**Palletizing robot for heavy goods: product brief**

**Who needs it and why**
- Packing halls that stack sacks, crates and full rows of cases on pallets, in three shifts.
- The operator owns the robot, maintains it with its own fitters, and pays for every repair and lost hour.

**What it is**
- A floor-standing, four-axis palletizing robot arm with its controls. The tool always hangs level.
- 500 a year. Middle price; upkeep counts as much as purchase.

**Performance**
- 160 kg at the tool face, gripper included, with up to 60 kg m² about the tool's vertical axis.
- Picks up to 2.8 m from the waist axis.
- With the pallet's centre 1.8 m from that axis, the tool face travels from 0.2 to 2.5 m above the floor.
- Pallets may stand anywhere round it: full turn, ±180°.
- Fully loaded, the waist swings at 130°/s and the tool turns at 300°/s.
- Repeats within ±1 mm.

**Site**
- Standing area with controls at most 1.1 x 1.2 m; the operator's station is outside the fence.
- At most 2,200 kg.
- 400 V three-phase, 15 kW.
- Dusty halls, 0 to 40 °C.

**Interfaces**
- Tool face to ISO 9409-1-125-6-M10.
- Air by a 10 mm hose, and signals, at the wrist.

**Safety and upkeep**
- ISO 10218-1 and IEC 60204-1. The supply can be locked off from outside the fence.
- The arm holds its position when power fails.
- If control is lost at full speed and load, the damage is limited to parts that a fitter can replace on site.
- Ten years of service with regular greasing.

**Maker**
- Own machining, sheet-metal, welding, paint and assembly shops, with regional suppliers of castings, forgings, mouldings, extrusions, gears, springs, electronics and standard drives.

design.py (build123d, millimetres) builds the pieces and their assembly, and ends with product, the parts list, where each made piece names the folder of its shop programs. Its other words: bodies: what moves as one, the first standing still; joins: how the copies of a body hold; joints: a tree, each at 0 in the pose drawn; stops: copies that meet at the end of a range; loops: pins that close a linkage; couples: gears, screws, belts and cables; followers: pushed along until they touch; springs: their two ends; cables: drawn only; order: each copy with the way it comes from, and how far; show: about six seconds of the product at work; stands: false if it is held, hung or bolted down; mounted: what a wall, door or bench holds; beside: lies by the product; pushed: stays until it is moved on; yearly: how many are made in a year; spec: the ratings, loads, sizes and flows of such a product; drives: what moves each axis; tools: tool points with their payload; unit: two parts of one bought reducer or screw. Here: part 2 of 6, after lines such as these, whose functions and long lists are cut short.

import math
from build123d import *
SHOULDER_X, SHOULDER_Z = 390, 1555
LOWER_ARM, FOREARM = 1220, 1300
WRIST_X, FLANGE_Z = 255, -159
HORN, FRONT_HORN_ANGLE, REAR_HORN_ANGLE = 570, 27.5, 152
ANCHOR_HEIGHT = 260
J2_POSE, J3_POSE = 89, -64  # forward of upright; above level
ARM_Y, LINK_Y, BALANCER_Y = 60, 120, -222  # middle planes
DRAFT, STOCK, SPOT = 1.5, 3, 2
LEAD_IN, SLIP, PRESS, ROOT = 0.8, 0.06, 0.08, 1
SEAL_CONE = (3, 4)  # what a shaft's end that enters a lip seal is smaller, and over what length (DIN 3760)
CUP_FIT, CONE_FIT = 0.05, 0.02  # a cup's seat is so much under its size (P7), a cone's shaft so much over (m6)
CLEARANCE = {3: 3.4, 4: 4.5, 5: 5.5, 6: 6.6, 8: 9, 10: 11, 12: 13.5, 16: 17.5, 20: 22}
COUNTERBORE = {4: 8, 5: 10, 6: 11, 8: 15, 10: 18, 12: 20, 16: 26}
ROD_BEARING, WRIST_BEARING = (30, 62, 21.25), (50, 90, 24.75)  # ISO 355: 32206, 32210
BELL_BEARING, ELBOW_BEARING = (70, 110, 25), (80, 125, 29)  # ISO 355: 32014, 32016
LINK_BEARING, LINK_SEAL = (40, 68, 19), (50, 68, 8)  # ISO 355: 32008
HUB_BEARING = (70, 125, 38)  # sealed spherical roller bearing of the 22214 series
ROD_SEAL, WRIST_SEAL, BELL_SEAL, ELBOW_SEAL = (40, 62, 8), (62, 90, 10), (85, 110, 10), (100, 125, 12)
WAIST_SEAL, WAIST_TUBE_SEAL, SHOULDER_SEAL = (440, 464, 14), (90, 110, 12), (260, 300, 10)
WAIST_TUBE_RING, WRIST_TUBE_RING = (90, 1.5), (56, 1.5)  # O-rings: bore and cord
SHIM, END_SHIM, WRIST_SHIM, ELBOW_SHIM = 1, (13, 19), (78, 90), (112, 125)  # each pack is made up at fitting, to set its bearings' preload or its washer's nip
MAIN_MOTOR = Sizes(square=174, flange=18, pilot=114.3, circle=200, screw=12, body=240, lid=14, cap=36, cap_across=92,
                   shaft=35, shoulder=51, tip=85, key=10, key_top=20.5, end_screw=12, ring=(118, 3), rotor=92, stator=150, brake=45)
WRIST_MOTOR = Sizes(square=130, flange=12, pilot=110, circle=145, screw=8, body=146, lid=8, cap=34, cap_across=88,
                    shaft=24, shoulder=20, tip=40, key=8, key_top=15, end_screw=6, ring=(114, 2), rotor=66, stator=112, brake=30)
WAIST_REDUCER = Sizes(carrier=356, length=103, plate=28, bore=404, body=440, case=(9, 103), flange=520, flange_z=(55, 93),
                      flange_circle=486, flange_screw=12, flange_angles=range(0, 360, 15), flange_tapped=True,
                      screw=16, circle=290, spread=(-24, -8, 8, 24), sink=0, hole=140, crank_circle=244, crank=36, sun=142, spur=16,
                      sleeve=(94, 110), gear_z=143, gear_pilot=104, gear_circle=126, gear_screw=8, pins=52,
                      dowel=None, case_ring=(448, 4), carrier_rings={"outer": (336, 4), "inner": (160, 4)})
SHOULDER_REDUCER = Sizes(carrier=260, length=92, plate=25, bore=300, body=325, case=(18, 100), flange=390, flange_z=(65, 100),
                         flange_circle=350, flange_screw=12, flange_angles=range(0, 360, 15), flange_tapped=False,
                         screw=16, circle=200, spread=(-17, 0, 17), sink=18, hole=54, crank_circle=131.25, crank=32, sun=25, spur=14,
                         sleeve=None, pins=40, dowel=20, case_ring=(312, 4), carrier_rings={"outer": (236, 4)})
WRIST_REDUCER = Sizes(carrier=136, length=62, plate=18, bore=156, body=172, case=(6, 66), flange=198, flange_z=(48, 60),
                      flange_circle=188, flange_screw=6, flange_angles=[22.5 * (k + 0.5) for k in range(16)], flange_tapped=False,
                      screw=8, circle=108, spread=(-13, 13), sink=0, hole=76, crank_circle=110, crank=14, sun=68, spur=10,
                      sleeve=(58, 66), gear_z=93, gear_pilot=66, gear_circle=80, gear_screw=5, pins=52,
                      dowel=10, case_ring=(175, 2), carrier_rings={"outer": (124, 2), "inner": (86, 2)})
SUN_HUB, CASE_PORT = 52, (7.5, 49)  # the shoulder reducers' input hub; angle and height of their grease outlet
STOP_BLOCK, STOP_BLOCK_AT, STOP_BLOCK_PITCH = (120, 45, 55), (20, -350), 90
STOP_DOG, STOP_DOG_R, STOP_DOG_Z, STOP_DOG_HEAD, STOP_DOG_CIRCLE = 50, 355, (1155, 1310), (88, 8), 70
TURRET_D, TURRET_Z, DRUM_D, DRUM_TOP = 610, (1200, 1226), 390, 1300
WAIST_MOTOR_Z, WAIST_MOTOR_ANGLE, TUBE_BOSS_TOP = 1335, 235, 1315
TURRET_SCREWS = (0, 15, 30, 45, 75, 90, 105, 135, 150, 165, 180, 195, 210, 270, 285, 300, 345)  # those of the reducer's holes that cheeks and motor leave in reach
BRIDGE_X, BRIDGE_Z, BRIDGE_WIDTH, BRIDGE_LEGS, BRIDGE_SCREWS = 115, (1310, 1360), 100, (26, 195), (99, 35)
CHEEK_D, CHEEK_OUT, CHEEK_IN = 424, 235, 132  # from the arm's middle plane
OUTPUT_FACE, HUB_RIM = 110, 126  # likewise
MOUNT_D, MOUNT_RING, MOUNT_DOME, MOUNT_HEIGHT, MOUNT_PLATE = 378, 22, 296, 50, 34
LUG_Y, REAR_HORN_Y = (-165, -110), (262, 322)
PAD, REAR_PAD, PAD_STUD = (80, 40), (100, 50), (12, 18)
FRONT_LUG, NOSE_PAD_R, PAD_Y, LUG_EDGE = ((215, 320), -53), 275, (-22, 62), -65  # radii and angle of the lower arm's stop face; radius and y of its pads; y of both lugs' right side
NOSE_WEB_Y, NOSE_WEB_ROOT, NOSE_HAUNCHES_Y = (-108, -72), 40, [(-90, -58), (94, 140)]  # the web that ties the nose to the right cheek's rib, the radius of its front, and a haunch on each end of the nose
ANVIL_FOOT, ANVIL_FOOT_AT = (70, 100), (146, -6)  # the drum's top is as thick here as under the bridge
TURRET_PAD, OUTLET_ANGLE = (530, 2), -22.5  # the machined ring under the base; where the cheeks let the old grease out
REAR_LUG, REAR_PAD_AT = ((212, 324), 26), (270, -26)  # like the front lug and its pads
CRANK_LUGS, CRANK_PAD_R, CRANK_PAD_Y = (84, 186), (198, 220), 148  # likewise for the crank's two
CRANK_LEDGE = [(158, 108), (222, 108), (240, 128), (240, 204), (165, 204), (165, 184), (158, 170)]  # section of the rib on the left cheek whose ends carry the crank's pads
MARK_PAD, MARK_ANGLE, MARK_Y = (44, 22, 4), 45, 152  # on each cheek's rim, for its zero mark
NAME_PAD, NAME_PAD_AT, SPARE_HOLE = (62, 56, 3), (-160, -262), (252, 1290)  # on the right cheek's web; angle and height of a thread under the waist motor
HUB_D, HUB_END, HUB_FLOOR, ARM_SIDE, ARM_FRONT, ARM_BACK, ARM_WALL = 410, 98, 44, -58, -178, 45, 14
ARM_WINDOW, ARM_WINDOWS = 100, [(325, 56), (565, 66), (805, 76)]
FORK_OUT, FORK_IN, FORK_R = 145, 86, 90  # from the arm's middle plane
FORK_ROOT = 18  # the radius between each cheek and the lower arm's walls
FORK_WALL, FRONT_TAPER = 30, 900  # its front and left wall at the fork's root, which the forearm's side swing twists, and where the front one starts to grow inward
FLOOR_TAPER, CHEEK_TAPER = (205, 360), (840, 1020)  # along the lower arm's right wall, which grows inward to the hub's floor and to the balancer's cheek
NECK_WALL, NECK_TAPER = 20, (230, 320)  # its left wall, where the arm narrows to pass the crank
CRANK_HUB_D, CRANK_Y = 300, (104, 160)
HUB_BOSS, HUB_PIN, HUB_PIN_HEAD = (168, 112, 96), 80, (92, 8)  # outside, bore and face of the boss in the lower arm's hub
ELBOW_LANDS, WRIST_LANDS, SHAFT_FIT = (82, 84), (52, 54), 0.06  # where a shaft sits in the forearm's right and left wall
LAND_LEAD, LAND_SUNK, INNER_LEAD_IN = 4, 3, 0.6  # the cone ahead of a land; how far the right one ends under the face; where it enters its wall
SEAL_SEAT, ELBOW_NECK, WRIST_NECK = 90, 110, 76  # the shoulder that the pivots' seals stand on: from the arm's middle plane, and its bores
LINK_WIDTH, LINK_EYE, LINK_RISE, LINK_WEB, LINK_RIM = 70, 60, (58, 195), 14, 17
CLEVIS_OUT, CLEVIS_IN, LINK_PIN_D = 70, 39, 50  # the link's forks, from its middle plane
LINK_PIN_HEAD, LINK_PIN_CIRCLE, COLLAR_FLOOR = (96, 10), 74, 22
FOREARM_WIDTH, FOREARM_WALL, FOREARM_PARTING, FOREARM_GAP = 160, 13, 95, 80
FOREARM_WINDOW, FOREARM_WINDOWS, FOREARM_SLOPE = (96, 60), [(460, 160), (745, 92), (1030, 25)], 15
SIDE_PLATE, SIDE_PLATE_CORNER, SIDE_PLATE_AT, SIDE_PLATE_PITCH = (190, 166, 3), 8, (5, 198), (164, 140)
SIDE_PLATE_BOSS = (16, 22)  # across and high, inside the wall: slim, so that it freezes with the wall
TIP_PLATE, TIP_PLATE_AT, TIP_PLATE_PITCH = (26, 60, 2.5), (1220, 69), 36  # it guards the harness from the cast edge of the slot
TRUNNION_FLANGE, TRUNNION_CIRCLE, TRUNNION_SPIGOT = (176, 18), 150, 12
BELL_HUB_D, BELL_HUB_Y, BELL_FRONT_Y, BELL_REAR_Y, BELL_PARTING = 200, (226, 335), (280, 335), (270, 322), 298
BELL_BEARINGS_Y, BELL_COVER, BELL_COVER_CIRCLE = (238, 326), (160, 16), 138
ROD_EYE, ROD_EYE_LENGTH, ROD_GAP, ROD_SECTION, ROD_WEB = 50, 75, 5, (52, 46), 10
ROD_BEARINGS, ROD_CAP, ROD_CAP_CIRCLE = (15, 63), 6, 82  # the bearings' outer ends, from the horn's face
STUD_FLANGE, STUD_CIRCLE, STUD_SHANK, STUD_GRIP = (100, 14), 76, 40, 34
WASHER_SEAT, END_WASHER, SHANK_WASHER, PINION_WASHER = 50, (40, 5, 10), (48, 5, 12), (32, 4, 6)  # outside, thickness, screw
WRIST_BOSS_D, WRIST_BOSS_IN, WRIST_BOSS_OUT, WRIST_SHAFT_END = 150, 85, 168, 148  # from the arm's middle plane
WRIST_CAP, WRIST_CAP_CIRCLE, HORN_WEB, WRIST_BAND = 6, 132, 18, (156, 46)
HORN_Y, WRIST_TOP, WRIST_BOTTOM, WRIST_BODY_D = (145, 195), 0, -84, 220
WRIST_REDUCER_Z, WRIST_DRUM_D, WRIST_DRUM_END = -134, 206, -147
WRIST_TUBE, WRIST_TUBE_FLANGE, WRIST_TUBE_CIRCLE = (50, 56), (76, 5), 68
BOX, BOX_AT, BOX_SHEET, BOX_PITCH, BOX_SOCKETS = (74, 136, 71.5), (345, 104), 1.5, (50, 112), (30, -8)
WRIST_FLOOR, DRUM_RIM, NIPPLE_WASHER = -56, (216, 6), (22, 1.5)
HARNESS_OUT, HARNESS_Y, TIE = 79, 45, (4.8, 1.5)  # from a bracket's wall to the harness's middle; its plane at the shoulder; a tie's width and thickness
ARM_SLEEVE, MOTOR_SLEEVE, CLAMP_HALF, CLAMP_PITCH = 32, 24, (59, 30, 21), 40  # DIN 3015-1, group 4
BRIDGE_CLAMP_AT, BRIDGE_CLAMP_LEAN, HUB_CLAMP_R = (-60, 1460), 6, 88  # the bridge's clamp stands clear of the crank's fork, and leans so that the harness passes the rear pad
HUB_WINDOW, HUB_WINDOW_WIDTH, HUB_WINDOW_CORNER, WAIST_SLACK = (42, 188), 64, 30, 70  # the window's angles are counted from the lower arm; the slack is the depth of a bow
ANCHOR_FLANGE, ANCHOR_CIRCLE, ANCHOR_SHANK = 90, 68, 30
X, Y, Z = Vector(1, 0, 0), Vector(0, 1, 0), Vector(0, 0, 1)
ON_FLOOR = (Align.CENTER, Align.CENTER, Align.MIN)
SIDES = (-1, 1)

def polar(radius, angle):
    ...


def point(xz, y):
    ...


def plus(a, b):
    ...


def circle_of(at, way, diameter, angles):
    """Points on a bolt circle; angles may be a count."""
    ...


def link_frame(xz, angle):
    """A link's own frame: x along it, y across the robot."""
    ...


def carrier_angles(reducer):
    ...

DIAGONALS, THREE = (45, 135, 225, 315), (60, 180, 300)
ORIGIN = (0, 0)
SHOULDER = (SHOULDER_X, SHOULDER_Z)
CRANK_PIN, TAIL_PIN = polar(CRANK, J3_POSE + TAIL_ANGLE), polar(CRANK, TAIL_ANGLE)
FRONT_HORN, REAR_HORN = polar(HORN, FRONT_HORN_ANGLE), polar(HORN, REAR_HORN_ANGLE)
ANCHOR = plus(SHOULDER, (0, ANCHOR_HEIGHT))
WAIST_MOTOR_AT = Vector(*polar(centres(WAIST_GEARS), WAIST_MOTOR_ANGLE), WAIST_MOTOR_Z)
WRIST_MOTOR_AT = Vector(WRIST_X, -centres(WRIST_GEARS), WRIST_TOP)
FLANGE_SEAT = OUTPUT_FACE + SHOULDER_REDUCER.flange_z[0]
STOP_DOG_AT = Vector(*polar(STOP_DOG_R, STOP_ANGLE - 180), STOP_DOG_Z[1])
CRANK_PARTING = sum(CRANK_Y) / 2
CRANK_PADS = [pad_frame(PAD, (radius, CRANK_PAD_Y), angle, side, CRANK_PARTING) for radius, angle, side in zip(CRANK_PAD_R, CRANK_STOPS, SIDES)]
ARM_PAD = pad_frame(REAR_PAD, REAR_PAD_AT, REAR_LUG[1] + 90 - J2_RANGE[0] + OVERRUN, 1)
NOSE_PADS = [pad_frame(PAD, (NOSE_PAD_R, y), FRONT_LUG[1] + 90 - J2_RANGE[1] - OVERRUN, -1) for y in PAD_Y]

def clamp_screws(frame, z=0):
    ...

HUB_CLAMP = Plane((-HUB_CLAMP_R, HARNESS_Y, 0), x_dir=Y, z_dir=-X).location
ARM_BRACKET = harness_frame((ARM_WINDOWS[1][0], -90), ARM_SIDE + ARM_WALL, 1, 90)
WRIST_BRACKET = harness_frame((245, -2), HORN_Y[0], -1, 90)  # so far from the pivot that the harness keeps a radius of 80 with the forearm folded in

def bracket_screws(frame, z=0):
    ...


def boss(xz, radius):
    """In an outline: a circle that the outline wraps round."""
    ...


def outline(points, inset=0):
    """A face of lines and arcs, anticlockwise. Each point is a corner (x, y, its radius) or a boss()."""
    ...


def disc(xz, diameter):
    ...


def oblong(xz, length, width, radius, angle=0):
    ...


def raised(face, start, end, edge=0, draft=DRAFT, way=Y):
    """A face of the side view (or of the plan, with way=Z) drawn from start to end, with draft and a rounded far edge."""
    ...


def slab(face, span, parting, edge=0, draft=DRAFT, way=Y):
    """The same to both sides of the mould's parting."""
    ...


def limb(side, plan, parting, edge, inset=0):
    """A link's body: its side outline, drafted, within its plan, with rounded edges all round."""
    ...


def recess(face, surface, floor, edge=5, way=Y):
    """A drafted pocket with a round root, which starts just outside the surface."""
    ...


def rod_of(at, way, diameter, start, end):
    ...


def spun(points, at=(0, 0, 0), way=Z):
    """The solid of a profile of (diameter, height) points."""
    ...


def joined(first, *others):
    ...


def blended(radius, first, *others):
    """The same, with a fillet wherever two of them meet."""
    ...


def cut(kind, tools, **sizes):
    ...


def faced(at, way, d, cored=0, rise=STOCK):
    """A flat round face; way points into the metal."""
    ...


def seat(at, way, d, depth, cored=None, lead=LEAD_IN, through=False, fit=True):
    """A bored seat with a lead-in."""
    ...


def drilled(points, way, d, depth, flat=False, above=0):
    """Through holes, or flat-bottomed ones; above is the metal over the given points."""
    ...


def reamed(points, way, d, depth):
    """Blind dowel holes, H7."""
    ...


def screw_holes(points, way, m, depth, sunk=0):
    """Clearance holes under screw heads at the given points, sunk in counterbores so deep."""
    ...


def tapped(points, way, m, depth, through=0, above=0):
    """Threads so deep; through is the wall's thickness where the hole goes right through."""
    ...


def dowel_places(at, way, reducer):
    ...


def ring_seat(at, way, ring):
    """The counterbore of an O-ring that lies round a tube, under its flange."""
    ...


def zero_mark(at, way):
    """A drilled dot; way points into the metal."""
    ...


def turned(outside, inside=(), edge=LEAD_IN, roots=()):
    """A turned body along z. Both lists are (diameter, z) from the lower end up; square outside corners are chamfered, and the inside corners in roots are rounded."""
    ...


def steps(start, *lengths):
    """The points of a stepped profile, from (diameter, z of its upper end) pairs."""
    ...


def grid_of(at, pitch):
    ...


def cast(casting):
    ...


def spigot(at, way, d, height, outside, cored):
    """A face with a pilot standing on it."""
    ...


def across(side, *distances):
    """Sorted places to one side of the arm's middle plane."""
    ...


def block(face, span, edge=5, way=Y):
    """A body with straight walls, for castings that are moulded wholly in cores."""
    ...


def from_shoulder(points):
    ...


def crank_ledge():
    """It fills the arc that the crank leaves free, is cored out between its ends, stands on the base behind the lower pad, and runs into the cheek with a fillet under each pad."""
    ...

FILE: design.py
def turret_casting():
    low, top = TURRET_Z
    motor = tuple(WAIST_MOTOR_AT)[:2]
    base = outline([boss(ORIGIN, TURRET_D / 2), (312, -225, 20), (312, REAR_HORN_Y[1] + STOCK, 20), (-185, REAR_HORN_Y[1] + STOCK, 60)])
    drum = blended(12, block(disc(ORIGIN, DRUM_D), (top - 10, DRUM_TOP), 14, Z), block(disc(motor, 146), (top - 8, WAIST_MOTOR_Z - 8), 0, Z))
    parts = [block(base, (low + TURRET_PAD[1], top), 8, Z), drum,
             block(disc(ORIGIN, TURRET_PAD[0]), (low - STOCK, low + 8), 0, Z), block(disc(tuple(STOP_DOG_AT)[:2], STOP_DOG_HEAD[0] + 6), (low + 1, STOP_DOG_Z[1]), 2, Z),
             blended(8, block(disc(ORIGIN, WAIST_REDUCER.body + 22), (top - 14, top + 9), 5, Z), block(disc(ORIGIN, DRUM_D), (top - 10, top + 30), 0, Z)),
             block(disc(ORIGIN, 136), (DRUM_TOP - 12, TUBE_BOSS_TOP + STOCK), 3, Z),
             block(oblong((BRIDGE_SCREWS[0] - 3, 0), 46, BRIDGE_WIDTH + 8, 6), (DRUM_TOP - 10, BRIDGE_Z[0]), 2, Z),
             block(oblong(motor, 180, 180, 18, WAIST_MOTOR_ANGLE), (WAIST_MOTOR_Z - 22, WAIST_MOTOR_Z + STOCK), 3, Z)]
    parts += [block(oblong(plus(motor, polar(84, WAIST_MOTOR_ANGLE + s * 90)), 18, 44, 8, WAIST_MOTOR_ANGLE), (top - 6, WAIST_MOTOR_Z - 14), 0, Z) for s in SIDES]
    web = from_shoulder([(-300, -340, 10), (-88, -340, 10), (135, -150, 10), (60, 60, 10), (-195, 40, 20), (-200, -110, 60)])
    front_rib = from_shoulder([(-128, -348, 6), (-82, -348, 8), (150, -146, 8), (128, -126, 6)])
    rear_rib = from_shoulder([(-312, -342, 6), (-284, -342, 6), (-166, -92, 6), (-190, -78, 6)])
    cross_rib = from_shoulder([(-252, -222, 6), (-20, -222, 6), (-20, -200, 6), (-242, -200, 6)])
    for side in SIDES:
        parts += [blended(6, block(disc(SHOULDER, CHEEK_D), across(side, CHEEK_IN, CHEEK_OUT), 5), block(web, across(side, CHEEK_IN + 8, CHEEK_IN + 36), 3)),
                  block(oblong(plus(SHOULDER, polar(CHEEK_D / 2, MARK_ANGLE)), 2 * MARK_PAD[2], MARK_PAD[0], 2, MARK_ANGLE), across(side, MARK_Y - MARK_PAD[1] / 2, MARK_Y + MARK_PAD[1] / 2), 1),
                  block(front_rib, across(side, CHEEK_IN + 3, CHEEK_OUT - 4), 4),
                  block(rear_rib, across(side, CHEEK_IN + 3, CHEEK_OUT - 8), 4),
                  block(cross_rib, across(side, CHEEK_IN + 14, CHEEK_OUT - 26), 4)]
    lug = from_shoulder([(-112, 168, 8), (112, 168, 8), boss((0, ANCHOR_HEIGHT), 56)])
    rear_stop = from_shoulder([(-282, -42, 10), (-190, -62, 10), (-170, 92, 10), (-282, 102, 10)])
    corners = [(NOSE_PADS[1].location * Pos(s * (PAD[0] / 2 + 6), 0, 0)).position for s in SIDES]
    nose = from_shoulder([(-96, -345, 6), (-36, -345, 20), *((p.X - SHOULDER_X, p.Z - SHOULDER_Z, 6) for p in corners[::-1]), (-8, -300, 12), (-96, -318, 6)])
    nose_web = from_shoulder([(-66, -330, 6), (84, -259, 4), (65, -221, NOSE_WEB_ROOT), (104, -185, 2), (96, -176, 2), (-66, -310, 4)])
    haunch = from_shoulder([(0, -296, 5), (78, -248, 5), (58, -207, 6)])
    anvil = from_shoulder([(-266, -267, 6), (-206, -267, 6), (-222, 20, 10), (-302, 48, 10), (-266, -90, 80)])  # it stands on the drum
    post = from_shoulder([(-556, -340, 8), (-462, -340, 8), (-462, 78, 30), (-190, 78, 8), (-110, 168, 8), (-404, 186, 30), boss(REAR_HORN, 62), (-540, 20, 300)])
    gusset = outline([(-150, 275, 5), (-35, 214, 8), (60, 275, 5)])
    parts += [block(lug, (LUG_Y[0] - STOCK, LUG_Y[1]), 5), block(rear_stop, (-160, -88), 6), block(nose, (-84, CRANK_LEDGE[0][1]), 0), rod_of(NOSE_PADS[0].origin, NOSE_PADS[0].z_dir, PAD[0], -5, 0),
              blended(6, block(post, (REAR_HORN_Y[0], REAR_HORN_Y[1] - 8), 7), *(block(gusset, (SHOULDER_Z + z, SHOULDER_Z + z + 16), 4, Z) for z in (84, 166))),
              block(disc(plus(SHOULDER, REAR_HORN), 96), (REAR_HORN_Y[0] + 12, REAR_HORN_Y[1] + STOCK), 2)]
    foot = outline([(205, top - 8, 3), (REAR_HORN_Y[0] + 8, top - 8, 3), (REAR_HORN_Y[0] + 8, top + 60, 3)])
    parts += [block(oblong(plus(SHOULDER, NAME_PAD_AT), *NAME_PAD[:2], 5), across(-1, CHEEK_IN + 30, CHEEK_IN + 36 + NAME_PAD[2]), 1.5), Solid.extrude(Plane.YZ.offset(-160) * foot, X * 16)]
    parts += [block(anvil, (-100, 8), 3), spun([(0, -45), (50, -45), (REAR_PAD[0] + 2, -18), (REAR_PAD[0] + 2, 0), (0, 0)], ARM_PAD.origin, ARM_PAD.z_dir), crank_ledge()]
    parts += [block(nose_web, NOSE_WEB_Y, 0), *(block(haunch, span, 4) for span in NOSE_HAUNCHES_Y), block(oblong(ANVIL_FOOT_AT, *ANVIL_FOOT, 12), (DRUM_TOP - 10, BRIDGE_Z[0]), 4, Z)]
    bore, pilot = SHOULDER_REDUCER.body - 2 * STOCK, WAIST_REDUCER.body - 2 * STOCK
    rooms = [spun([(0, low - 20), (pilot, low - 20), (pilot, low + 11), (pilot + 9, low + 11), (pilot + 9, low + 15), (370, low + 15), (360, low + 20), (360, DRUM_TOP - 22),
                   (344, DRUM_TOP - 14), (98, DRUM_TOP - 14), (98, DRUM_TOP + 40), (0, DRUM_TOP + 40)]),
             rod_of(WAIST_MOTOR_AT, Z, MAIN_MOTOR.pilot - 2 * STOCK, top + 6 - WAIST_MOTOR_Z, 20), rod_of(STOP_DOG_AT, Z, STOP_DOG - 2 * STOCK, low - STOP_DOG_Z[1], 1),
             rod_of(point(plus(SHOULDER, REAR_HORN), 0), Y, STUD_SHANK - 2 * STOCK, 250, 340), rod_of(point(ANCHOR, 0), Y, STUD_SHANK - 2 * STOCK, -180, -100),
             rod_of(point(plus(SHOULDER, REAR_HORN), REAR_HORN_Y[1]), -Y, WASHER_SEAT + 8, STUD_GRIP + STOCK, 70),
             rod_of((0, 0, SHOULDER_Z), Z, 166, -20, 90),  # the cutters' way past the anvil, down to the waist tube's seal
             raised(from_shoulder([(-266, -16, 12), (-226, -28, 12), (-214, 78, 12), (-266, 84, 12)]), -162, -124, 6, 0)]
    rooms += [spun([(0, CHEEK_IN - 2), (bore, CHEEK_IN - 2), (bore, FLANGE_SEAT + STOCK), (396, FLANGE_SEAT + STOCK), (396, CHEEK_OUT + 25), (0, CHEEK_OUT + 25)],
                   point(SHOULDER, ARM_Y), Y * side) for side in SIDES]
    return joined(*parts).cut(*rooms), []


def motor_screws(motor, at, way, turn=0):
    return circle_of(at, way, motor.circle, [turn + a for a in DIAGONALS])


CLAMP_SCREWS = [Vector(SHOULDER_X - 274, -160, SHOULDER_Z + z) for z in (-26, 4)]
CLAMP_PLATE_FRAME = Plane(sum(CLAMP_SCREWS, Vector()) / 2 - X * 16, x_dir=X, z_dir=-Y).location
TURRET_NIPPLE = Vector(*polar(DRUM_D / 2 - 45, 105), DRUM_TOP)


WAIST_MARK = math.degrees(math.atan2(*STOP_BLOCK_AT[::-1]))  # over the middle of the stop block


def on_cheek(angle, y):
    """On the rim of a cheek, so far from the arm's middle plane."""
    return point(plus(SHOULDER, polar(CHEEK_D / 2, angle)), ARM_Y + y)


def back_faced(at, way, d):
    """A face that is cut from behind, through the bore; way leads through that bore and out of the metal."""
    cut("back", [rod_of(at, way, d, 0, STOCK + 0.5)], at=Vector(at), way=way, d=d)


def bridge_screws(z):
    return [Vector(BRIDGE_SCREWS[0], s * BRIDGE_SCREWS[1], z) for s in SIDES]


def make_turret():
    low, top = TURRET_Z
    waist, shoulder = WAIST_REDUCER, SHOULDER_REDUCER
    with BuildPart() as turret:
        cast(turret_casting())
        faced((0, 0, low), Z, TURRET_PAD[0] + 4, waist.body - 2 * STOCK)
        seat((0, 0, low), Z, waist.body, 12, through=True)
        seat(STOP_DOG_AT, -Z, STOP_DOG, STOP_DOG_Z[1] - low, through=True, fit=False)
        tapped(dog_screws(STOP_DOG_AT), -Z, 8, 16)
        faced(WAIST_MOTOR_AT, -Z, 246, MAIN_MOTOR.pilot - 2 * STOCK)
        seat(WAIST_MOTOR_AT, -Z, MAIN_MOTOR.pilot, 10)
        faced((0, 0, TUBE_BOSS_TOP), -Z, 140, 98)
        seat((0, 0, TUBE_BOSS_TOP), -Z, *WAIST_TUBE_SEAL[1:], cored=98)
        for side in SIDES:
            centre = point(SHOULDER, ARM_Y + side * FLANGE_SEAT)
            faced(centre, Y * -side, 395, shoulder.body - 2 * STOCK)
            seat(centre, Y * -side, shoulder.body, FLANGE_SEAT - CHEEK_IN + 2, through=True)
            tapped(circle_of(centre, Y, shoulder.flange_circle, shoulder.flange_angles), Y * -side, shoulder.flange_screw, 28)
            drilled([on_cheek(OUTLET_ANGLE, side * (OUTPUT_FACE + CASE_PORT[1]))], point(polar(-1, OUTLET_ANGLE), 0), 14, (CHEEK_D - shoulder.body) / 2 + 1)
            zero_mark(on_cheek(MARK_ANGLE, side * MARK_Y) + point(polar(MARK_PAD[2], MARK_ANGLE), 0), point(polar(-1, MARK_ANGLE), 0))
        zero_mark(Vector(*polar(TURRET_D / 2, WAIST_MARK), top - 13), Vector(*polar(-1, WAIST_MARK)))
        shank_seat(point(ANCHOR, LUG_Y[0]), Y, ANCHOR_FLANGE + 4, LUG_Y[1] - LUG_Y[0])
        tapped(circle_of(point(ANCHOR, LUG_Y[0]), Y, ANCHOR_CIRCLE, 8), Y, 8, 16)
        shank_seat(point(plus(SHOULDER, REAR_HORN), REAR_HORN_Y[1]), -Y, 100, STUD_GRIP + STOCK)
        back_faced(point(plus(SHOULDER, REAR_HORN), REAR_HORN_Y[1] - STUD_GRIP), -Y, WASHER_SEAT + 4)
        screw_holes(circle_of((0, 0, top), Z, waist.flange_circle, TURRET_SCREWS), -Z, waist.flange_screw, top - low)
        tapped(motor_screws(MAIN_MOTOR, WAIST_MOTOR_AT, Z, WAIST_MOTOR_ANGLE), -Z, MAIN_MOTOR.screw, 24, through=24)
        for pad in (*NOSE_PADS, *CRANK_PADS, ARM_PAD):
            tapped([pad.origin], -pad.z_dir, PAD_STUD[0], PAD_STUD[1] + 3, above=1)
        tapped(CLAMP_SCREWS, Y, 6, 12)
        tapped([Vector(*plus(WAIST_MOTOR_AT, polar(73, SPARE_HOLE[0])), SPARE_HOLE[1])], Vector(*polar(-1, SPARE_HOLE[0])), 8, 9, above=0.5)
        tapped([TURRET_NIPPLE], -Z, 6, 14, through=14)
        tapped(bridge_screws(BRIDGE_Z[0]), -Z, 6, 12)
    return turret.part


def shank_seat(at, way, face, length=STUD_GRIP):
    """The face and the bore of a stud."""
    faced(at, way, face, STUD_SHANK - 2 * STOCK)
    seat(at, way, STUD_SHANK, length + 1, through=True)


def motor_mount_casting():
    """z = 0 lies on the reducer's flange."""
    bore = SHOULDER_REDUCER.bore
    body = joined(blended(8, raised(disc(ORIGIN, MOUNT_D), -STOCK, MOUNT_RING, 3, way=Z), raised(disc(ORIGIN, MOUNT_DOME), MOUNT_RING - 4, MOUNT_HEIGHT - 8, 12, 6, Z)),
                  raised(oblong(ORIGIN, 182, 182, 20), MOUNT_HEIGHT - 12, MOUNT_HEIGHT + STOCK, 2, 4, Z), raised(disc(ORIGIN, bore + 2 * STOCK), -STOCK, -5 - STOCK, way=Z))
    return body.cut(recess(disc(ORIGIN, 262), -5 - STOCK, MOUNT_HEIGHT - MOUNT_PLATE, 8, Z)), [rod_of((0, 0, 0), Z, MAIN_MOTOR.pilot - 2 * STOCK, -10, 90)]


MOUNT_NIPPLE = Vector(-112, 0, MOUNT_HEIGHT - 8)


def make_motor_mount():
    reducer = SHOULDER_REDUCER
    with BuildPart() as mount:
        cast(motor_mount_casting())
        spigot((0, 0, 0), Z, reducer.bore - SLIP, 5, MOUNT_D, 256)
        faced((0, 0, MOUNT_HEIGHT), -Z, 250, MAIN_MOTOR.pilot - 2 * STOCK)
        seat((0, 0, MOUNT_HEIGHT), -Z, MAIN_MOTOR.pilot, MOUNT_PLATE + 1, through=True)
        screw_holes(circle_of((0, 0, MOUNT_RING - SPOT), Z, reducer.flange_circle, reducer.flange_angles), -Z, reducer.flange_screw, MOUNT_RING - SPOT, sunk=SPOT)
        tapped(motor_screws(MAIN_MOTOR, (0, 0, MOUNT_HEIGHT), Z), -Z, MAIN_MOTOR.screw, 20)
        tapped([MOUNT_NIPPLE], -Z, 6, 12, through=MOUNT_PLATE - 8)
    return mount.part


# ================================================================ arms: x along the link, y across the robot
def output_seat(side):
    """Where a shoulder reducer's carrier sits. The floor shuts in its grease, so all holes are blind."""
    reducer, way = SHOULDER_REDUCER, Y * -side
    faced((0, ARM_Y + side * HUB_RIM, 0), way, (HUB_D if side < 0 else CRANK_HUB_D) + 4, reducer.carrier - 2 * STOCK)
    seat((0, ARM_Y + side * HUB_RIM, 0), way, reducer.carrier, HUB_RIM - OUTPUT_FACE, cored=0)
    tapped(circle_of((0, ARM_Y + side * OUTPUT_FACE, 0), Y, reducer.circle, carrier_angles(reducer)), way, reducer.screw, 29)
    reamed(dowel_places((0, ARM_Y + side * OUTPUT_FACE, 0), -way, reducer), way, reducer.dowel, reducer.dowel)


def pivot_core(at, bearing, neck, reach):
    seat_d = bearing[1] - 2 * STOCK
    return spun([(0, -reach), *steps(-reach, (seat_d, -SEAL_SEAT - STOCK), (neck, SEAL_SEAT + STOCK), (seat_d, reach)), (0, reach)], at, Y)


def hub_window(inner, outer, more=0):
    """The harness passes it at every angle of the arm, clear of its edges"""
    return sector(inner, outer, (HUB_WINDOW[1] - HUB_WINDOW[0]) / 2 + more, sum(HUB_WINDOW) / 2)


def lower_arm_casting():
    elbow, rim = (LOWER_ARM, 0), ARM_Y - HUB_RIM
    near, far = ARM_Y - FORK_OUT + 1, ARM_Y + FORK_OUT - 1
    side = [(40, ARM_FRONT, 30), (935, ARM_FRONT, 400), boss(elbow, FORK_R), (1010, ARM_BACK, 300), (380, ARM_BACK, 400), (40, 130, 30)]
    plan = [(0, ARM_SIDE, 20), (900, ARM_SIDE, 400), (1090, near, 300), (1400, near, 20), (1400, far, 20), (1040, far, 200), (860, 182, 400), (270, 154, 30), (213, 90, 30), (0, 90, 20)]
    parts = [blended(5, limb(side, plan, ARM_Y, 16), slab(disc(ORIGIN, HUB_D), (rim - STOCK, HUB_END), ARM_Y, 2.5)),
             slab(disc(elbow, 2 * FORK_R - 6), (ARM_Y - FORK_OUT - STOCK, ARM_Y + FORK_OUT + STOCK), ARM_Y, 1.5, 1),
             slab(outline([*((*polar(radius, FRONT_LUG[1]), 6) for radius in FRONT_LUG[0]), (226, -244, 8), (268, -166, 6)]), (LUG_EDGE, 104), ARM_Y, 3),
             slab(outline([(190, 70, 6), (340, 40, 6), *((*polar(radius, REAR_LUG[1]), 8) for radius in REAR_LUG[0][::-1])]), (LUG_EDGE, 72), ARM_Y, 3)]
    body = joined(*parts).cut(recess(disc(ORIGIN, SHOULDER_REDUCER.carrier - 2 * STOCK), rim - STOCK, ARM_Y - OUTPUT_FACE - STOCK, 2))
    floor, cheek, neck = ARM_Y - OUTPUT_FACE + HUB_FLOOR, ARM_Y - FORK_IN, plan[-1][1] - NECK_WALL
    more = FORK_WALL - ARM_WALL
    hollow = [(0, floor - ARM_WALL, 20), (FLOOR_TAPER[0], floor - ARM_WALL, 100), (FLOOR_TAPER[1], ARM_SIDE, 100),
              (CHEEK_TAPER[0], ARM_SIDE, 400), (CHEEK_TAPER[1], cheek - ARM_WALL, 100), (1400, cheek - ARM_WALL, 20),
              (1400, far - more, 20), (CHEEK_TAPER[1], far - more, 100), (CHEEK_TAPER[0], 181, 400), (NECK_TAPER[1], 156, 30), (NECK_TAPER[0], neck + ARM_WALL, 60), (0, neck + ARM_WALL, 20)]
    room = limb([(120, ARM_FRONT, 30), (FRONT_TAPER, ARM_FRONT, 400), (1110, more - 120, 30), (1110, 66, 30), (1010, ARM_BACK, 300), (380, ARM_BACK, 400), (120, 110, 30)], hollow, ARM_Y, 8, ARM_WALL)
    outside, inside, face = HUB_BOSS
    cup = raised(disc(ORIGIN, HUB_D - 40), HUB_END + 50, floor, 10).cut(raised(disc(ORIGIN, outside), floor - 5, face, 2).cut(raised(disc(ORIGIN, inside), face + 1, floor, 8)),
                                                                        raised(oblong((10 - HUB_CLAMP_R, 0), 20, CLAMP_HALF[1] + 6, 3), floor - 5, HARNESS_Y + 34, 2, 0))
    gap = block(outline([(1072, -200, 20), (1400, -200, 20), (1400, 160, 20), (990, 160, 20), (1072, 0, 100)]), (cheek, ARM_Y + FORK_IN), FORK_ROOT)
    windows = [rod_of((x, y, 0), Z, ARM_WINDOW, ARM_FRONT - 50, ARM_FRONT + 30) for x, y in ARM_WINDOWS]
    windows += [rod_of((985, y, 0), Z, 64, ARM_FRONT - 50, more - 120) for y in (20, 115)]
    windows += [rod_of((x, y, 0), Z, 84, ARM_BACK - 30, ARM_BACK + 70) for x, y in ((400, 30), (700, 60))]
    window = block(hub_window(170, 225), (HARNESS_Y - HUB_WINDOW_WIDTH / 2, HARNESS_Y + HUB_WINDOW_WIDTH / 2), 0)
    windows.append(window.fillet(HUB_WINDOW_CORNER, window.edges().filter_by(GeomType.LINE).filter_by(Plane.XZ)))
    bore = pivot_core(point(elbow, ARM_Y), ELBOW_BEARING, ELBOW_NECK, FORK_OUT + 50)
    return body, [joined(room, cup.cut(Solid.make_box(100, 100, 500, Plane((150, HUB_END - 10, -250)))), gap, bore, *windows)]


def elbow_nipples():
    """Between seal and bearing on each side"""
    return [Vector(LOWER_ARM + FORK_R - 2.5, ARM_Y + s * (SEAL_SEAT + ELBOW_SEAL[2] + 4), 0) for s in SIDES]


def make_lower_arm():
    with BuildPart() as arm:
        cast(lower_arm_casting())
        output_seat(-1)
        for side in SIDES:
            face = Vector(LOWER_ARM, ARM_Y + side * FORK_OUT, 0)
            faced(face, Y * -side, 2 * FORK_R, ELBOW_BEARING[1] - 2 * STOCK)
            seat(face, Y * -side, ELBOW_BEARING[1] - CUP_FIT, FORK_OUT - SEAL_SEAT, cored=ELBOW_NECK)
            tapped(circle_of(face, Y, TRUNNION_CIRCLE, 8), Y * -side, 10, 22)
        seat((0, HUB_BOSS[2], 0), -Y, HUB_BEARING[1] - CUP_FIT, HUB_BEARING[2], cored=HUB_BOSS[1] - 3)
        tapped(elbow_nipples(), -X, 6, 10, through=27, above=1)
        zero_mark(point(polar(CHEEK_D / 2 + 6, MARK_ANGLE - 90), ARM_SIDE), Y)
        screw_holes(bracket_screws(ARM_BRACKET, -ARM_WALL), Y, 5, ARM_WALL)
        tapped(clamp_screws(HUB_CLAMP), X, 6, 12)
    return arm.part


def link_fork(pin):
    """The face and the screws of a link pin's head."""
    face = point(pin, LINK_Y + CLEVIS_OUT)
    faced(face, -Y, LINK_PIN_HEAD[0] + 8, LINK_PIN_D - 2 * STOCK)
    tapped(circle_of(face, Y, LINK_PIN_CIRCLE, DIAGONALS), -Y, 6, 14)


def crank_casting():
    """Drawn as it stands, with the shoulder axis at the origin."""
    rim, parting = ARM_Y + HUB_RIM, CRANK_PARTING
    side = [(100, -60, 20), (60, 130, 20), (-108, 178, 70), (-170, 290, 160), boss(CRANK_PIN, 62), (-306, 280, 160), (-122, -74, 20)]
    near, far = LINK_Y - CLEVIS_OUT, LINK_Y + CLEVIS_OUT - 1
    plan = [(-200, CRANK_Y[0], 10), (362, CRANK_Y[0], 40), (430, near, 40), (650, near, 10), (650, far, 10), (425, far, 40), (372, CRANK_Y[1], 40), (-200, CRANK_Y[1], 10)]
    arm = limb([(z, -x, *more) for x, z, *more in side], plan, parting, 6).rotate(Axis.Y, -90)
    (down, up), (short, long) = CRANK_LUGS, (radius + PAD[0] / 2 + 2 for radius in CRANK_PAD_R)
    lugs = [[polar(120, down), polar(short, down), polar(short, down + 6), polar(212, 126)], [polar(120, up), polar(212, 156), polar(long, up - 6), polar(long, up)]]
    lugs = [slab(outline([(*p, 5) for p in lug]), (CRANK_LEDGE[0][1], rim - 1), parting, 2) for lug in lugs]
    lugs[0] &= spun([(0, 0), (2 * CRANK_LEDGE[1][0], 0), *((2 * radius, y) for radius, y in CRANK_LEDGE[1:3]), (600, 195), (0, 195)], way=Y)  # like the ledge, it passes the lower arm
    body = joined(arm, *lugs, slab(disc(ORIGIN, CRANK_HUB_D), (CRANK_Y[0] - 2, rim + STOCK), parting, 2.5), raised(disc(CRANK_PIN, LINK_PIN_HEAD[0] + 4), far - 4, far + 1 + STOCK, 1))
    bays = [outline([(-180, 105, 12), (-136, 128, 12), (-140, 186, 12), (-182, 258, 12), (-262, 252, 12)]), outline([(-282, 282, 12), (-192, 288, 12), (-190, 352, 12), (-282, 352, 12)])]
    pockets = [recess(bay, y, parting + s * 7) for bay in bays for s, y in zip(SIDES, CRANK_Y)]
    pockets += [recess(disc(ORIGIN, SHOULDER_REDUCER.carrier - 2 * STOCK), rim + STOCK, ARM_Y + OUTPUT_FACE + STOCK, 2),
                recess(disc(ORIGIN, 256), CRANK_Y[0] - 2, ARM_Y + OUTPUT_FACE - HUB_FLOOR, 6).cut(raised(disc(ORIGIN, 134), parting, CRANK_Y[0] - 10, 0, 4))]
    slot = raised(oblong(plus(CRANK_PIN, (0, 8)), 260, 220, 10), LINK_Y - CLEVIS_IN, LINK_Y + CLEVIS_IN, draft=0)
    return body.cut(*pockets), [joined(slot, rod_of(point(CRANK_PIN, LINK_Y), Y, LINK_PIN_D - 2 * STOCK, -110, 110)), rod_of((0, 0, 0), Y, HUB_PIN - 2 * STOCK, 70, 225)]


HUB_PIN_Y = ARM_Y + OUTPUT_FACE - HUB_PIN_HEAD[1] - 0.2

def make_crank():
    with BuildPart() as crank:
        cast(crank_casting())
        output_seat(1)
        seat((0, ARM_Y + OUTPUT_FACE, 0), -Y, HUB_PIN_HEAD[0] + 1, HUB_PIN_HEAD[1] + 0.2, cored=HUB_PIN - 2 * STOCK, fit=False)
        seat((0, HUB_PIN_Y, 0), -Y, HUB_PIN, HUB_PIN_Y - CRANK_Y[0] + 3, lead=0, through=True)
        zero_mark(point(polar(CRANK_HUB_D / 2 - 1, MARK_ANGLE + J3_POSE), ARM_Y + HUB_RIM - 8), point(polar(-1, MARK_ANGLE + J3_POSE), 0))
        link_fork(CRANK_PIN)
        seat(point(CRANK_PIN, LINK_Y + CLEVIS_OUT), -Y, LINK_PIN_D, 2 * CLEVIS_OUT + 0.5, through=True)
    return crank.part


LINK_RIB = 12  # between the two bearings of an eye


def drive_link_casting():
    low, top = LINK_RISE
    span = (LINK_Y - LINK_WIDTH / 2, LINK_Y + LINK_WIDTH / 2)
    side = [boss(ORIGIN, LINK_EYE), (275, low, 220), (LOWER_ARM - 275, low, 220), boss((LOWER_ARM, 0), LINK_EYE), (LOWER_ARM - 270, top, 240), (270, top, 240)]
    web = outline(side, LINK_RIM)
    bays = [(web & oblong((LOWER_ARM / 2 + s * 276, 100), 516, 400, 5)).face() for s in SIDES]
    bays = [bay.fillet_2d(14, [v for v in bay.vertices() if min(abs(abs(v.X - LOWER_ARM / 2) - d) for d in (18, 534)) < 0.01]) for bay in bays]
    body = slab(outline(side), span, LINK_Y, 5).cut(*(recess(bay, y, LINK_Y + s * LINK_WEB / 2, 7) for bay in bays for s, y in zip(SIDES, span)))
    return body, [rod_of((x, LINK_Y, 0), Y, LINK_BEARING[1] - 8, -75, 75) for x in (0, LOWER_ARM)]


def make_drive_link():
    with BuildPart() as link:
        cast(drive_link_casting())
        for x in (0, LOWER_ARM):
            for side in SIDES:
                seat((x, LINK_Y + side * LINK_WIDTH / 2, 0), Y * -side, LINK_BEARING[1] - CUP_FIT, (LINK_WIDTH - LINK_RIB) / 2, cored=LINK_BEARING[1] - 8)
    return link.part


FOREARM_PADS = [(0, 297, 0), (170, 297, 0), (630, 193, FOREARM_SLOPE), (1190, 67, 0)]
FOREARM_PAD, FOREARM_PAD_HOLES = (28, 26), (28, 63, 98)
FOREARM_FACE = FOREARM_WIDTH / 2
RUNNER_FLAT = Vector(FOREARM_PADS[1][0], ARM_Y, FOREARM_PADS[1][1] + 12)


def forearm_casting():
    tip, near, far = (FOREARM, 0), ARM_Y - FOREARM_FACE + 1, ARM_Y + FOREARM_FACE - 1
    tail_near, tail_far = LINK_Y - CLEVIS_OUT, LINK_Y + CLEVIS_OUT - 1
    back = [(1085, 68, 400), (255, 297, 600), (-235, 297, 300)]
    side = [boss(TAIL_PIN, 58), (-440, 32, 120), (-165, 52, 80), boss(ORIGIN, 100), (142, 150, 105), (1065, -66, 400), boss(tip, 66), *back]
    plan = [(-700, tail_near, 20), (-440, tail_near, 150), (-255, near, 150), (1420, near, 20), (1420, far, 20), (-255, far, 150), (-440, tail_far, 150), (-700, tail_far, 20)]
    parts = [limb(side, plan, FOREARM_PARTING, 12), raised(disc(TAIL_PIN, LINK_PIN_HEAD[0] - 4), tail_far - 4, tail_far + 1 + STOCK, 0, 4)]
    parts += [raised(disc(at, d), ARM_Y + s * (FOREARM_FACE - 8), ARM_Y + s * (FOREARM_FACE + STOCK), 0, 4) for at, d in ((ORIGIN, 124), (tip, 84)) for s in SIDES]
    pad = slab(oblong(ORIGIN, *FOREARM_PAD, 3), (8, 118), FOREARM_PARTING) & raised(outline([boss((0, 25), 15), boss((0, 101), 15)]), -20, 20, draft=0, way=Z)
    parts += [link_frame((x, z), -slope) * pad for x, z, slope in FOREARM_PADS]
    parts.append(raised(oblong((TIP_PLATE_AT[0], ARM_Y), TIP_PLATE[0], TIP_PLATE[1] + 4, 5), TIP_PLATE_AT[1] - 8, TIP_PLATE_AT[1], draft=0, way=Z))
    room = limb([(-470, 30, 14), (-165, 52, 80), (-60, 20, 20), (60, 20, 20), (142, 150, 105), (1065, -66, 400), (1262, -66, 14), (1262, 67, 14), *back, (-470, 153, 14)],
                plan, FOREARM_PARTING, 6, FOREARM_WALL)
    room = room.cut(*(rod_of(point(at, ARM_Y), Y * s, d, FOREARM_GAP / 2, 100) for at, d in ((ORIGIN, 140), (tip, 116)) for s in SIDES),
                    *(rod_of(point(p, near), Y, SIDE_PLATE_BOSS[0], 0, SIDE_PLATE_BOSS[1]) for p in grid_of(SIDE_PLATE_AT, SIDE_PLATE_PITCH)))
    middle = across(1, -FOREARM_GAP / 2, FOREARM_GAP / 2)
    openings = [raised(outline([(-98, -125, 30), (150, -125, 30), (150, 85, 10), (-98, 85, 30)]), *middle, draft=0), raised(oblong((FOREARM + 21, 20), 180, 140, 20), *middle, draft=0),
                raised(oblong(SIDE_PLATE_AT, 130, 104, 20), near - 45, near + 30, draft=0),
                raised(outline([(-700, -110, 10), (-400, -110, 10), (-500, 150, 10), (-700, 150, 10)]), LINK_Y - CLEVIS_IN, LINK_Y + CLEVIS_IN, draft=0)]
    openings += [Pos(x, ARM_Y, z) * Rot(0, FOREARM_SLOPE, 0) * raised(oblong(ORIGIN, *FOREARM_WINDOW, 26), -135, 135, draft=0, way=Z) for x, z in FOREARM_WINDOWS]
    openings += [Pos(-335, 92, 225) * Rot(0, -32, 0) * raised(oblong(ORIGIN, *FOREARM_WINDOW, 26), -40, 70, draft=0, way=Z)]
    openings += [rod_of(point(at, ARM_Y), Y * s, d - 2 * STOCK, 0, 125) for at, lands in ((ORIGIN, ELBOW_LANDS), (tip, WRIST_LANDS)) for s, d in zip(SIDES, lands)]
    openings.append(rod_of(point(TAIL_PIN, LINK_Y), Y, LINK_PIN_D - 2 * STOCK, -110, 110))
    return joined(*parts), [joined(room, *openings)]


def tip_screws(above):
    return [point(TIP_PLATE_AT, ARM_Y + s * TIP_PLATE_PITCH / 2) + Z * above for s in SIDES]


def make_forearm():
    with BuildPart() as arm:
        cast(forearm_casting())
        for x, lands, d in ((0, ELBOW_LANDS, 130), (FOREARM, WRIST_LANDS, 90)):
            for side, land in zip(SIDES, lands):
                faced((x, ARM_Y + side * FOREARM_FACE, 0), Y * -side, d)
                seat((x, ARM_Y + side * FOREARM_FACE, 0), Y * -side, land, FOREARM_FACE - FOREARM_GAP / 2 + 1, through=True)
            seat((x, ARM_Y - FOREARM_GAP / 2, 0), -Y, lands[0], 2, lead=INNER_LEAD_IN, through=True)
        link_fork(TAIL_PIN)
        seat(point(TAIL_PIN, LINK_Y + CLEVIS_OUT), -Y, LINK_PIN_D, 2 * CLEVIS_OUT + 1, through=True)
        tapped([point(p, ARM_Y - FOREARM_FACE + 1) for p in grid_of(SIDE_PLATE_AT, SIDE_PLATE_PITCH)], Y, 6, 13)
        tapped(tip_screws(0), -Z, 6, 12, through=18)
        with Locations(RUNNER_FLAT):  # where the runner is ground off
            Box(40, FOREARM_WIDTH, 2, align=ON_FLOOR, mode=Mode.SUBTRACT)
        for x, z, slope in FOREARM_PADS:
            way = point(polar(1, -90 - slope), 0)
            tapped([Vector(x, y, z) - way * 10 for y in (FOREARM_PAD_HOLES if x > 1000 else FOREARM_PAD_HOLES[::2])], way, 8, 12, above=3.5)
    return arm.part


def bell_crank_casting():
    front = [boss(ORIGIN, 92), boss(FRONT_HORN, 70)]
    rear = [boss(ORIGIN, 90), boss(REAR_HORN, 62)]
    bay = lambda angle, a, b: Rot(0, 0, angle) * outline([(112, -a, 14), (HORN - 82, -b, 14), (HORN - 82, b, 14), (112, a, 14)])
    hub = slab(disc(ORIGIN, BELL_HUB_D), (BELL_HUB_Y[0], BELL_HUB_Y[1] + STOCK), BELL_PARTING, 2.5)
    body = joined(slab(outline(front), BELL_FRONT_Y, BELL_PARTING, 6), blended(6, hub, slab(outline(rear), (BELL_REAR_Y[0], BELL_REAR_Y[1] - 1), BELL_PARTING, 6)),
                  raised(disc(REAR_HORN, 96), BELL_PARTING + 5, BELL_REAR_Y[1] + STOCK, 1.5))
    body = body.cut(recess(bay(FRONT_HORN_ANGLE, 70, 56), BELL_FRONT_Y[1], BELL_PARTING + 1, 7), recess(bay(REAR_HORN_ANGLE, 67, 49), BELL_REAR_Y[0], BELL_PARTING - 1, 7))
    holes = ((ORIGIN, BELL_BEARING[1] - 10), (FRONT_HORN, STUD_SHANK - 2 * STOCK), (REAR_HORN, STUD_SHANK - 2 * STOCK))
    return body, [rod_of(point(at, 0), Y, d, (BELL_HUB_Y[0] if at == ORIGIN else BELL_REAR_Y[0]) - 35, BELL_HUB_Y[1] + 35) for at, d in holes]


def flange_seat(at, way, thickness):
    """The sunk seat of a flanged stud."""
    seat(at, way, STUD_FLANGE[0] + 1, STUD_FLANGE[1], cored=STUD_SHANK - 2 * STOCK, fit=False)
    floor = at + way * STUD_FLANGE[1]
    seat(floor, way, STUD_SHANK, thickness - STUD_FLANGE[1] + 1, through=True)
    tapped(circle_of(floor, Y, STUD_CIRCLE, 8), way, 8, 23, through=thickness - STUD_FLANGE[1])


def make_bell_crank():
    with BuildPart() as bell:
        cast(bell_crank_casting())
        faced((0, BELL_HUB_Y[1], 0), -Y, BELL_HUB_D + 4, BELL_BEARING[1] - 10)
        for y, end, way in zip(BELL_HUB_Y, BELL_BEARINGS_Y, (Y, -Y)):
            seat((0, y, 0), way, BELL_BEARING[1] - CUP_FIT, abs(end - y) + BELL_BEARING[2], cored=BELL_BEARING[1] - 10)
        tapped(circle_of((0, BELL_HUB_Y[1], 0), Y, BELL_COVER_CIRCLE, 4), -Y, 6, 14)
        flange_seat(point(FRONT_HORN, BELL_FRONT_Y[0]), Y, BELL_FRONT_Y[1] - BELL_FRONT_Y[0])
        shank_seat(point(REAR_HORN, BELL_REAR_Y[1]), -Y, 100)
        seat(point(REAR_HORN, BELL_REAR_Y[0]), Y, WASHER_SEAT, BELL_REAR_Y[1] - BELL_REAR_Y[0] - STUD_GRIP, cored=STUD_SHANK - 2 * STOCK, fit=False)
    return bell.part


def rod_casting(length):
    """A levelling rod of I section about y = 0."""
    depth, width = ROD_SECTION
    half = ROD_EYE_LENGTH / 2
    body = blended(10, slab(oblong((length / 2, 0), length, depth, 6), (-width / 2, width / 2), 0, 4), *(slab(disc((x, 0), 2 * ROD_EYE + 2), (-half - STOCK, half + STOCK), 0, 2) for x in (0, length)))
    bays = [oblong((length / 2, 0), length - 320, depth - 18, 12), *(oblong((x, 0), 78, depth - 18, 12) for x in (99, length - 99))]
    body = body.cut(*(recess(bay, s * width / 2, s * ROD_WEB / 2, 6) for bay in bays for s in SIDES))
    return body, [rod_of((x, 0, 0), Y, ROD_BEARING[1] - 8, -75, 75) for x in (0, length)]


def make_rod(length, caps):
    """caps: the side on which each eye has its cap."""
    half = ROD_EYE_LENGTH / 2
    with BuildPart() as rod:
        cast(rod_casting(length))
        for x, cap in zip((0, length), caps):
            for side, depth in ((cap, ROD_EYE_LENGTH + ROD_GAP - ROD_BEARINGS[1]), (-cap, ROD_BEARINGS[0] - ROD_GAP)):
                faced((x, side * half, 0), Y * -side, 2 * ROD_EYE + 6, ROD_BEARING[1] - 8)
                seat((x, side * half, 0), Y * -side, ROD_BEARING[1] - CUP_FIT, depth + ROD_BEARING[2], cored=ROD_BEARING[1] - 8)
            tapped(circle_of((x, cap * half, 0), Y, ROD_CAP_CIRCLE, DIAGONALS), Y * -cap, 4, 12)
    return rod.part


def make_front_rod():
    return make_rod(FOREARM, (-1, 1))


def make_rear_rod():
    return make_rod(LOWER_ARM, (1, 1))


# ================================================================ wrist: the pivot is the origin
def wrist_housing_casting():
    axis, motor = (WRIST_X, 0), tuple(WRIST_MOTOR_AT)[:2]
    horn = block(outline([boss(ORIGIN, 68), (170, -76, 60), (322, -76, 20), boss(FRONT_HORN, 66), (95, 72, 120)]), HORN_Y, 5)
    windows = [outline([(300, 174, 4), (392, 174, 10), (392, 36, 5), (502, 184, 8), (446, 202, 50), (426, 256, 8)]), outline([(128, 28, 10), (272, 28, 14), (272, 154, 14), (128, 62, 10)])]
    bays = [outline([(82, -44, 9), (150, -56, 9), (150, 10, 9), (88, 10, 9)]), oblong((197, -24), 66, 68, 9), outline([(244, -58, 9), (312, -58, 9), (352, 10, 9), (244, 10, 9)]),
            outline([(290, 28, 9), (364, 28, 9), (376, 46, 9), (376, 156, 9), (290, 146, 9)])]
    horn = horn.cut(*(raised(w, HORN_Y[0] - 1, HORN_Y[1] + 1, draft=0) for w in windows), *(recess(bay, HORN_Y[1], HORN_Y[0] + HORN_WEB) for bay in bays))
    arm = outline([boss(ORIGIN, 62), (110, -70, 60), (200, -70, 8), (200, -14, 8), (92, -14, 70)])
    arm = block(arm, (-92, -36), 8).cut(recess(outline([(88, -54, 7), (168, -54, 7), (168, -30, 7), (88, -30, 7)]), -92, -62, 4))
    bosses = [block(disc(ORIGIN, WRIST_BOSS_D), across(s, WRIST_BOSS_IN - 1, WRIST_BOSS_OUT + STOCK), 2.5) for s in SIDES]
    body = blended(8, block(disc(axis, WRIST_BODY_D), (WRIST_BOTTOM - STOCK, -44), 2.5, Z), block(disc(axis, 188), (-60, WRIST_TOP - 2), 12, Z))
    parts = [blended(8, arm, bosses[0]), blended(6, horn, bosses[1]), body,
             block(outline([(88, -50, 10), (250, -50, 10), (318, 60, 30), (300, 160, 10), (88, 160, 10)]), (-72, WRIST_FLOOR), 3, Z),
             block(disc(axis, 84), (-16, WRIST_TOP + STOCK), 0, Z), block(disc(motor, 108), (-64, WRIST_TOP - 6), 16, Z),
             block(oblong(motor, 136, 136, 14), (WRIST_TOP - 16, WRIST_TOP + STOCK), 2.5, Z),
             block(disc((WRIST_X, -42), 34), (-170, -140), 4), block(oblong((WRIST_X, 120), 16, 70, 6), (-64, -20), 0, Z)]
    parts += [block(disc(ORIGIN, WRIST_BAND[0]), across(s, WRIST_BOSS_IN + 1, WRIST_BOSS_IN + WRIST_BAND[1]), 2.5) for s in SIDES]
    flange = WRIST_REDUCER_Z + WRIST_REDUCER.flange_z[1]
    rooms = [spun([(0, -100), (166, -100), (166, flange + 5), (160, flange + 8), (160, -29), (152, -24), (100, -24), (94, -19), (50, -19), (50, 10), (0, 10)], (*axis, 0)),
             spun([(0, -55), (16, -55), (18, -49), (82, -49), (82, 10), (0, 10)], (*motor, 0)),
             rod_of(point(FRONT_HORN, 0), Y, STUD_SHANK - 2 * STOCK, 130, 210), recess(disc(FRONT_HORN, 100), HORN_Y[0], HORN_Y[0] + 3, 1.5),
             pivot_core((0, ARM_Y, 0), WRIST_BEARING, WRIST_NECK, 200)]
    return joined(*parts).cut(*rooms), []


def wrist_nipples():
    return [Vector(0, ARM_Y + s * (WRIST_BOSS_IN + 24), WRIST_BAND[0] / 2 - 2) for s in SIDES]


WRIST_INLET, WRIST_OUTLET = Vector(WRIST_X - 62, 0, WRIST_TOP - 2), Vector(WRIST_X, -170, -42)


def make_wrist_housing():
    reducer, axis = WRIST_REDUCER, Vector(WRIST_X, 0, 0)
    flange = WRIST_REDUCER_Z + reducer.flange_z[1]
    with BuildPart() as wrist:
        cast(wrist_housing_casting())
        faced(axis + Z * WRIST_BOTTOM, Z, WRIST_BODY_D + 4, 166)
        seat(axis + Z * WRIST_BOTTOM, Z, reducer.flange + 2, flange - WRIST_BOTTOM, cored=166, fit=False)
        seat(axis + Z * flange, Z, reducer.body, 8, cored=160)
        faced(WRIST_MOTOR_AT, -Z, 186, 82)
        seat(WRIST_MOTOR_AT, -Z, WRIST_MOTOR.pilot, 6, cored=82)
        faced(axis + Z * WRIST_TOP, -Z, 88, 50)
        seat(axis + Z * WRIST_TOP, -Z, WRIST_TUBE[1], 20, through=True)
        ring_seat(axis + Z * WRIST_TOP, -Z, WRIST_TUBE_RING)
        for side in SIDES:
            face = Vector(0, ARM_Y + side * WRIST_BOSS_OUT, 0)
            faced(face, Y * -side, WRIST_BOSS_D + 4, WRIST_BEARING[1] - 2 * STOCK)
            seat(face, Y * -side, WRIST_BEARING[1] - CUP_FIT, WRIST_BOSS_OUT - SEAL_SEAT, cored=WRIST_NECK)
            tapped(circle_of(face, Y, WRIST_CAP_CIRCLE, DIAGONALS), Y * -side, 5, 13)
        flange_seat(point(FRONT_HORN, HORN_Y[1]), -Y, HORN_Y[1] - HORN_Y[0])
        tapped(circle_of(axis + Z * flange, Z, reducer.flange_circle, reducer.flange_angles), Z, reducer.flange_screw, 15)
        corners = motor_screws(WRIST_MOTOR, WRIST_MOTOR_AT, Z)
        tapped(corners[:2], -Z, WRIST_MOTOR.screw, 15)  # blind: the grease lies under these
        tapped(corners[2:], -Z, WRIST_MOTOR.screw, 16, through=16)
        tapped(circle_of(axis + Z * WRIST_TOP, Z, WRIST_TUBE_CIRCLE, DIAGONALS), -Z, 4, 9)
        screw_holes(bracket_screws(WRIST_BRACKET, -HORN_WEB), -Y, 5, HORN_WEB)
        tapped([point(p, HORN_Y[0]) for p in grid_of(BOX_AT, BOX_PITCH)], Y, 4, 11)
        drilled(wrist_nipples(), -Z, NIPPLE_WASHER[0] + 2, 0, flat=True, above=2)
        tapped(wrist_nipples(), -Z, 6, 10, through=33)
        tapped([WRIST_INLET], -Z, 6, 10, through=22)
        tapped([WRIST_OUTLET], Y, 10, 14, through=28)
    return wrist.part


# ================================================================ pins, studs, shafts and caps: turned about z
LINK_JOURNAL = CLEVIS_OUT - LINK_RIB / 2 - LINK_BEARING[2]  # from a fork's face to the nearer bearing
SINK = {6: 6.5, 8: 9, 10: 11, 12: 13}
HEAD_ROOM = 11


def make_link_pin():
    """At J3's peak torque and full reach it carries 65 kN, and bends with 230 MPa."""
    head, end = LINK_PIN_HEAD, 2 * CLEVIS_OUT - COLLAR_FLOOR - SHIM
    with BuildPart() as pin:
        turned(steps(-head[1], (head[0], 0), (LINK_PIN_D - SLIP / 2, LINK_JOURNAL), (LINK_BEARING[0], end)), roots=[(LINK_BEARING[0], LINK_JOURNAL)])
        screw_holes(circle_of((0, 0, SINK[6] - head[1]), Z, LINK_PIN_CIRCLE, DIAGONALS), Z, 6, head[1] - SINK[6], sunk=SINK[6])
        tapped([Vector(0, 0, end)], -Z, 10, 27)
    return pin.part


def make_link_collar():
    with BuildPart() as collar:
        turned(steps(0, (LINK_PIN_D - SLIP / 2, LINK_JOURNAL)), steps(0, (COUNTERBORE[10], HEAD_ROOM), (CLEARANCE[10], COLLAR_FLOOR), (LINK_BEARING[0] + SLIP / 2, LINK_JOURNAL)))
    return collar.part


def make_hub_pin():
    """It carries the crank in the lower arm's hub, so that the link's force passes by the reducers' bearings and the turret's cheeks"""
    step, journal = HUB_PIN_Y - HUB_BOSS[2] - 1, HUB_BEARING[0] - SLIP / 2
    with BuildPart() as pin:
        turned(steps(-HUB_PIN_HEAD[1], (HUB_PIN_HEAD[0], 0), (HUB_PIN + SLIP, step), (journal, step + HUB_BEARING[2] + 2)), roots=[(journal, step)])
    return pin.part


STUD_END = ROD_BEARINGS[1] - SHIM


def rod_journal():
    return (ROD_SEAL[0], ROD_BEARINGS[0]), (ROD_BEARING[0], STUD_END)


def make_front_stud():
    d, thick = STUD_FLANGE
    with BuildPart() as stud:
        turned(steps(-46, (STUD_SHANK - SLIP, -thick), (d, 0), *rod_journal()))
        screw_holes(circle_of((0, 0, -SINK[8]), Z, STUD_CIRCLE, 8), -Z, 8, thick - SINK[8], sunk=SINK[8])
        tapped([Vector(0, 0, STUD_END)], -Z, 10, 24)
    return stud.part


def make_rear_stud():
    with BuildPart() as stud:
        turned(steps(SHIM - STUD_GRIP, (STUD_SHANK - SLIP, 0), (58, ROD_GAP - 1), *rod_journal()))
        tapped([Vector(0, 0, SHIM - STUD_GRIP)], Z, 12, 27)
        tapped([Vector(0, 0, STUD_END)], -Z, 10, 24)
    return stud.part


def make_washer(d, thick, m):
    with BuildPart() as washer:
        turned(steps(0, (d, thick)), steps(0, (CLEARANCE[m], thick)), 0.5)
    return washer.part


def make_end_washer():
    return make_washer(*END_WASHER)


def make_shank_washer():
    return make_washer(*SHANK_WASHER)


def make_pinion_washer():
    return make_washer(*PINION_WASHER)


def make_cap(d, thick, bore, reach, circle, m):
    """z = 0 lies on the boss; the spigot reaches into its bore."""
    with BuildPart() as cap:
        turned(steps(-reach, (bore - CUP_FIT - SLIP, 0), (d, thick)), [(bore - 12, -reach), (bore - 12, 0), (0, 0), (0, thick)])
        screw_holes(circle_of((0, 0, thick), Z, circle, DIAGONALS), -Z, m, thick)
    return cap.part


def make_rod_cap():
    return make_cap(2 * ROD_EYE - 2, ROD_CAP, ROD_BEARING[1], 4, ROD_CAP_CIRCLE, 4)


def make_wrist_cap():
    return make_cap(WRIST_BOSS_D - 2, WRIST_CAP, WRIST_BEARING[1], WRIST_BOSS_OUT - WRIST_SHAFT_END - SHIM, WRIST_CAP_CIRCLE, 5)


ELBOW_SHAFT_END = FORK_OUT - TRUNNION_SPIGOT


def seal_track(bearing, seal, end, start):
    """From the forearm's face to a bearing's cone; its far end leads into the seal."""
    length = end - bearing[2] - FOREARM_FACE
    return [*steps(start, (seal[0], start + length - SEAL_CONE[1])), (seal[0] - SEAL_CONE[0], start + length)]
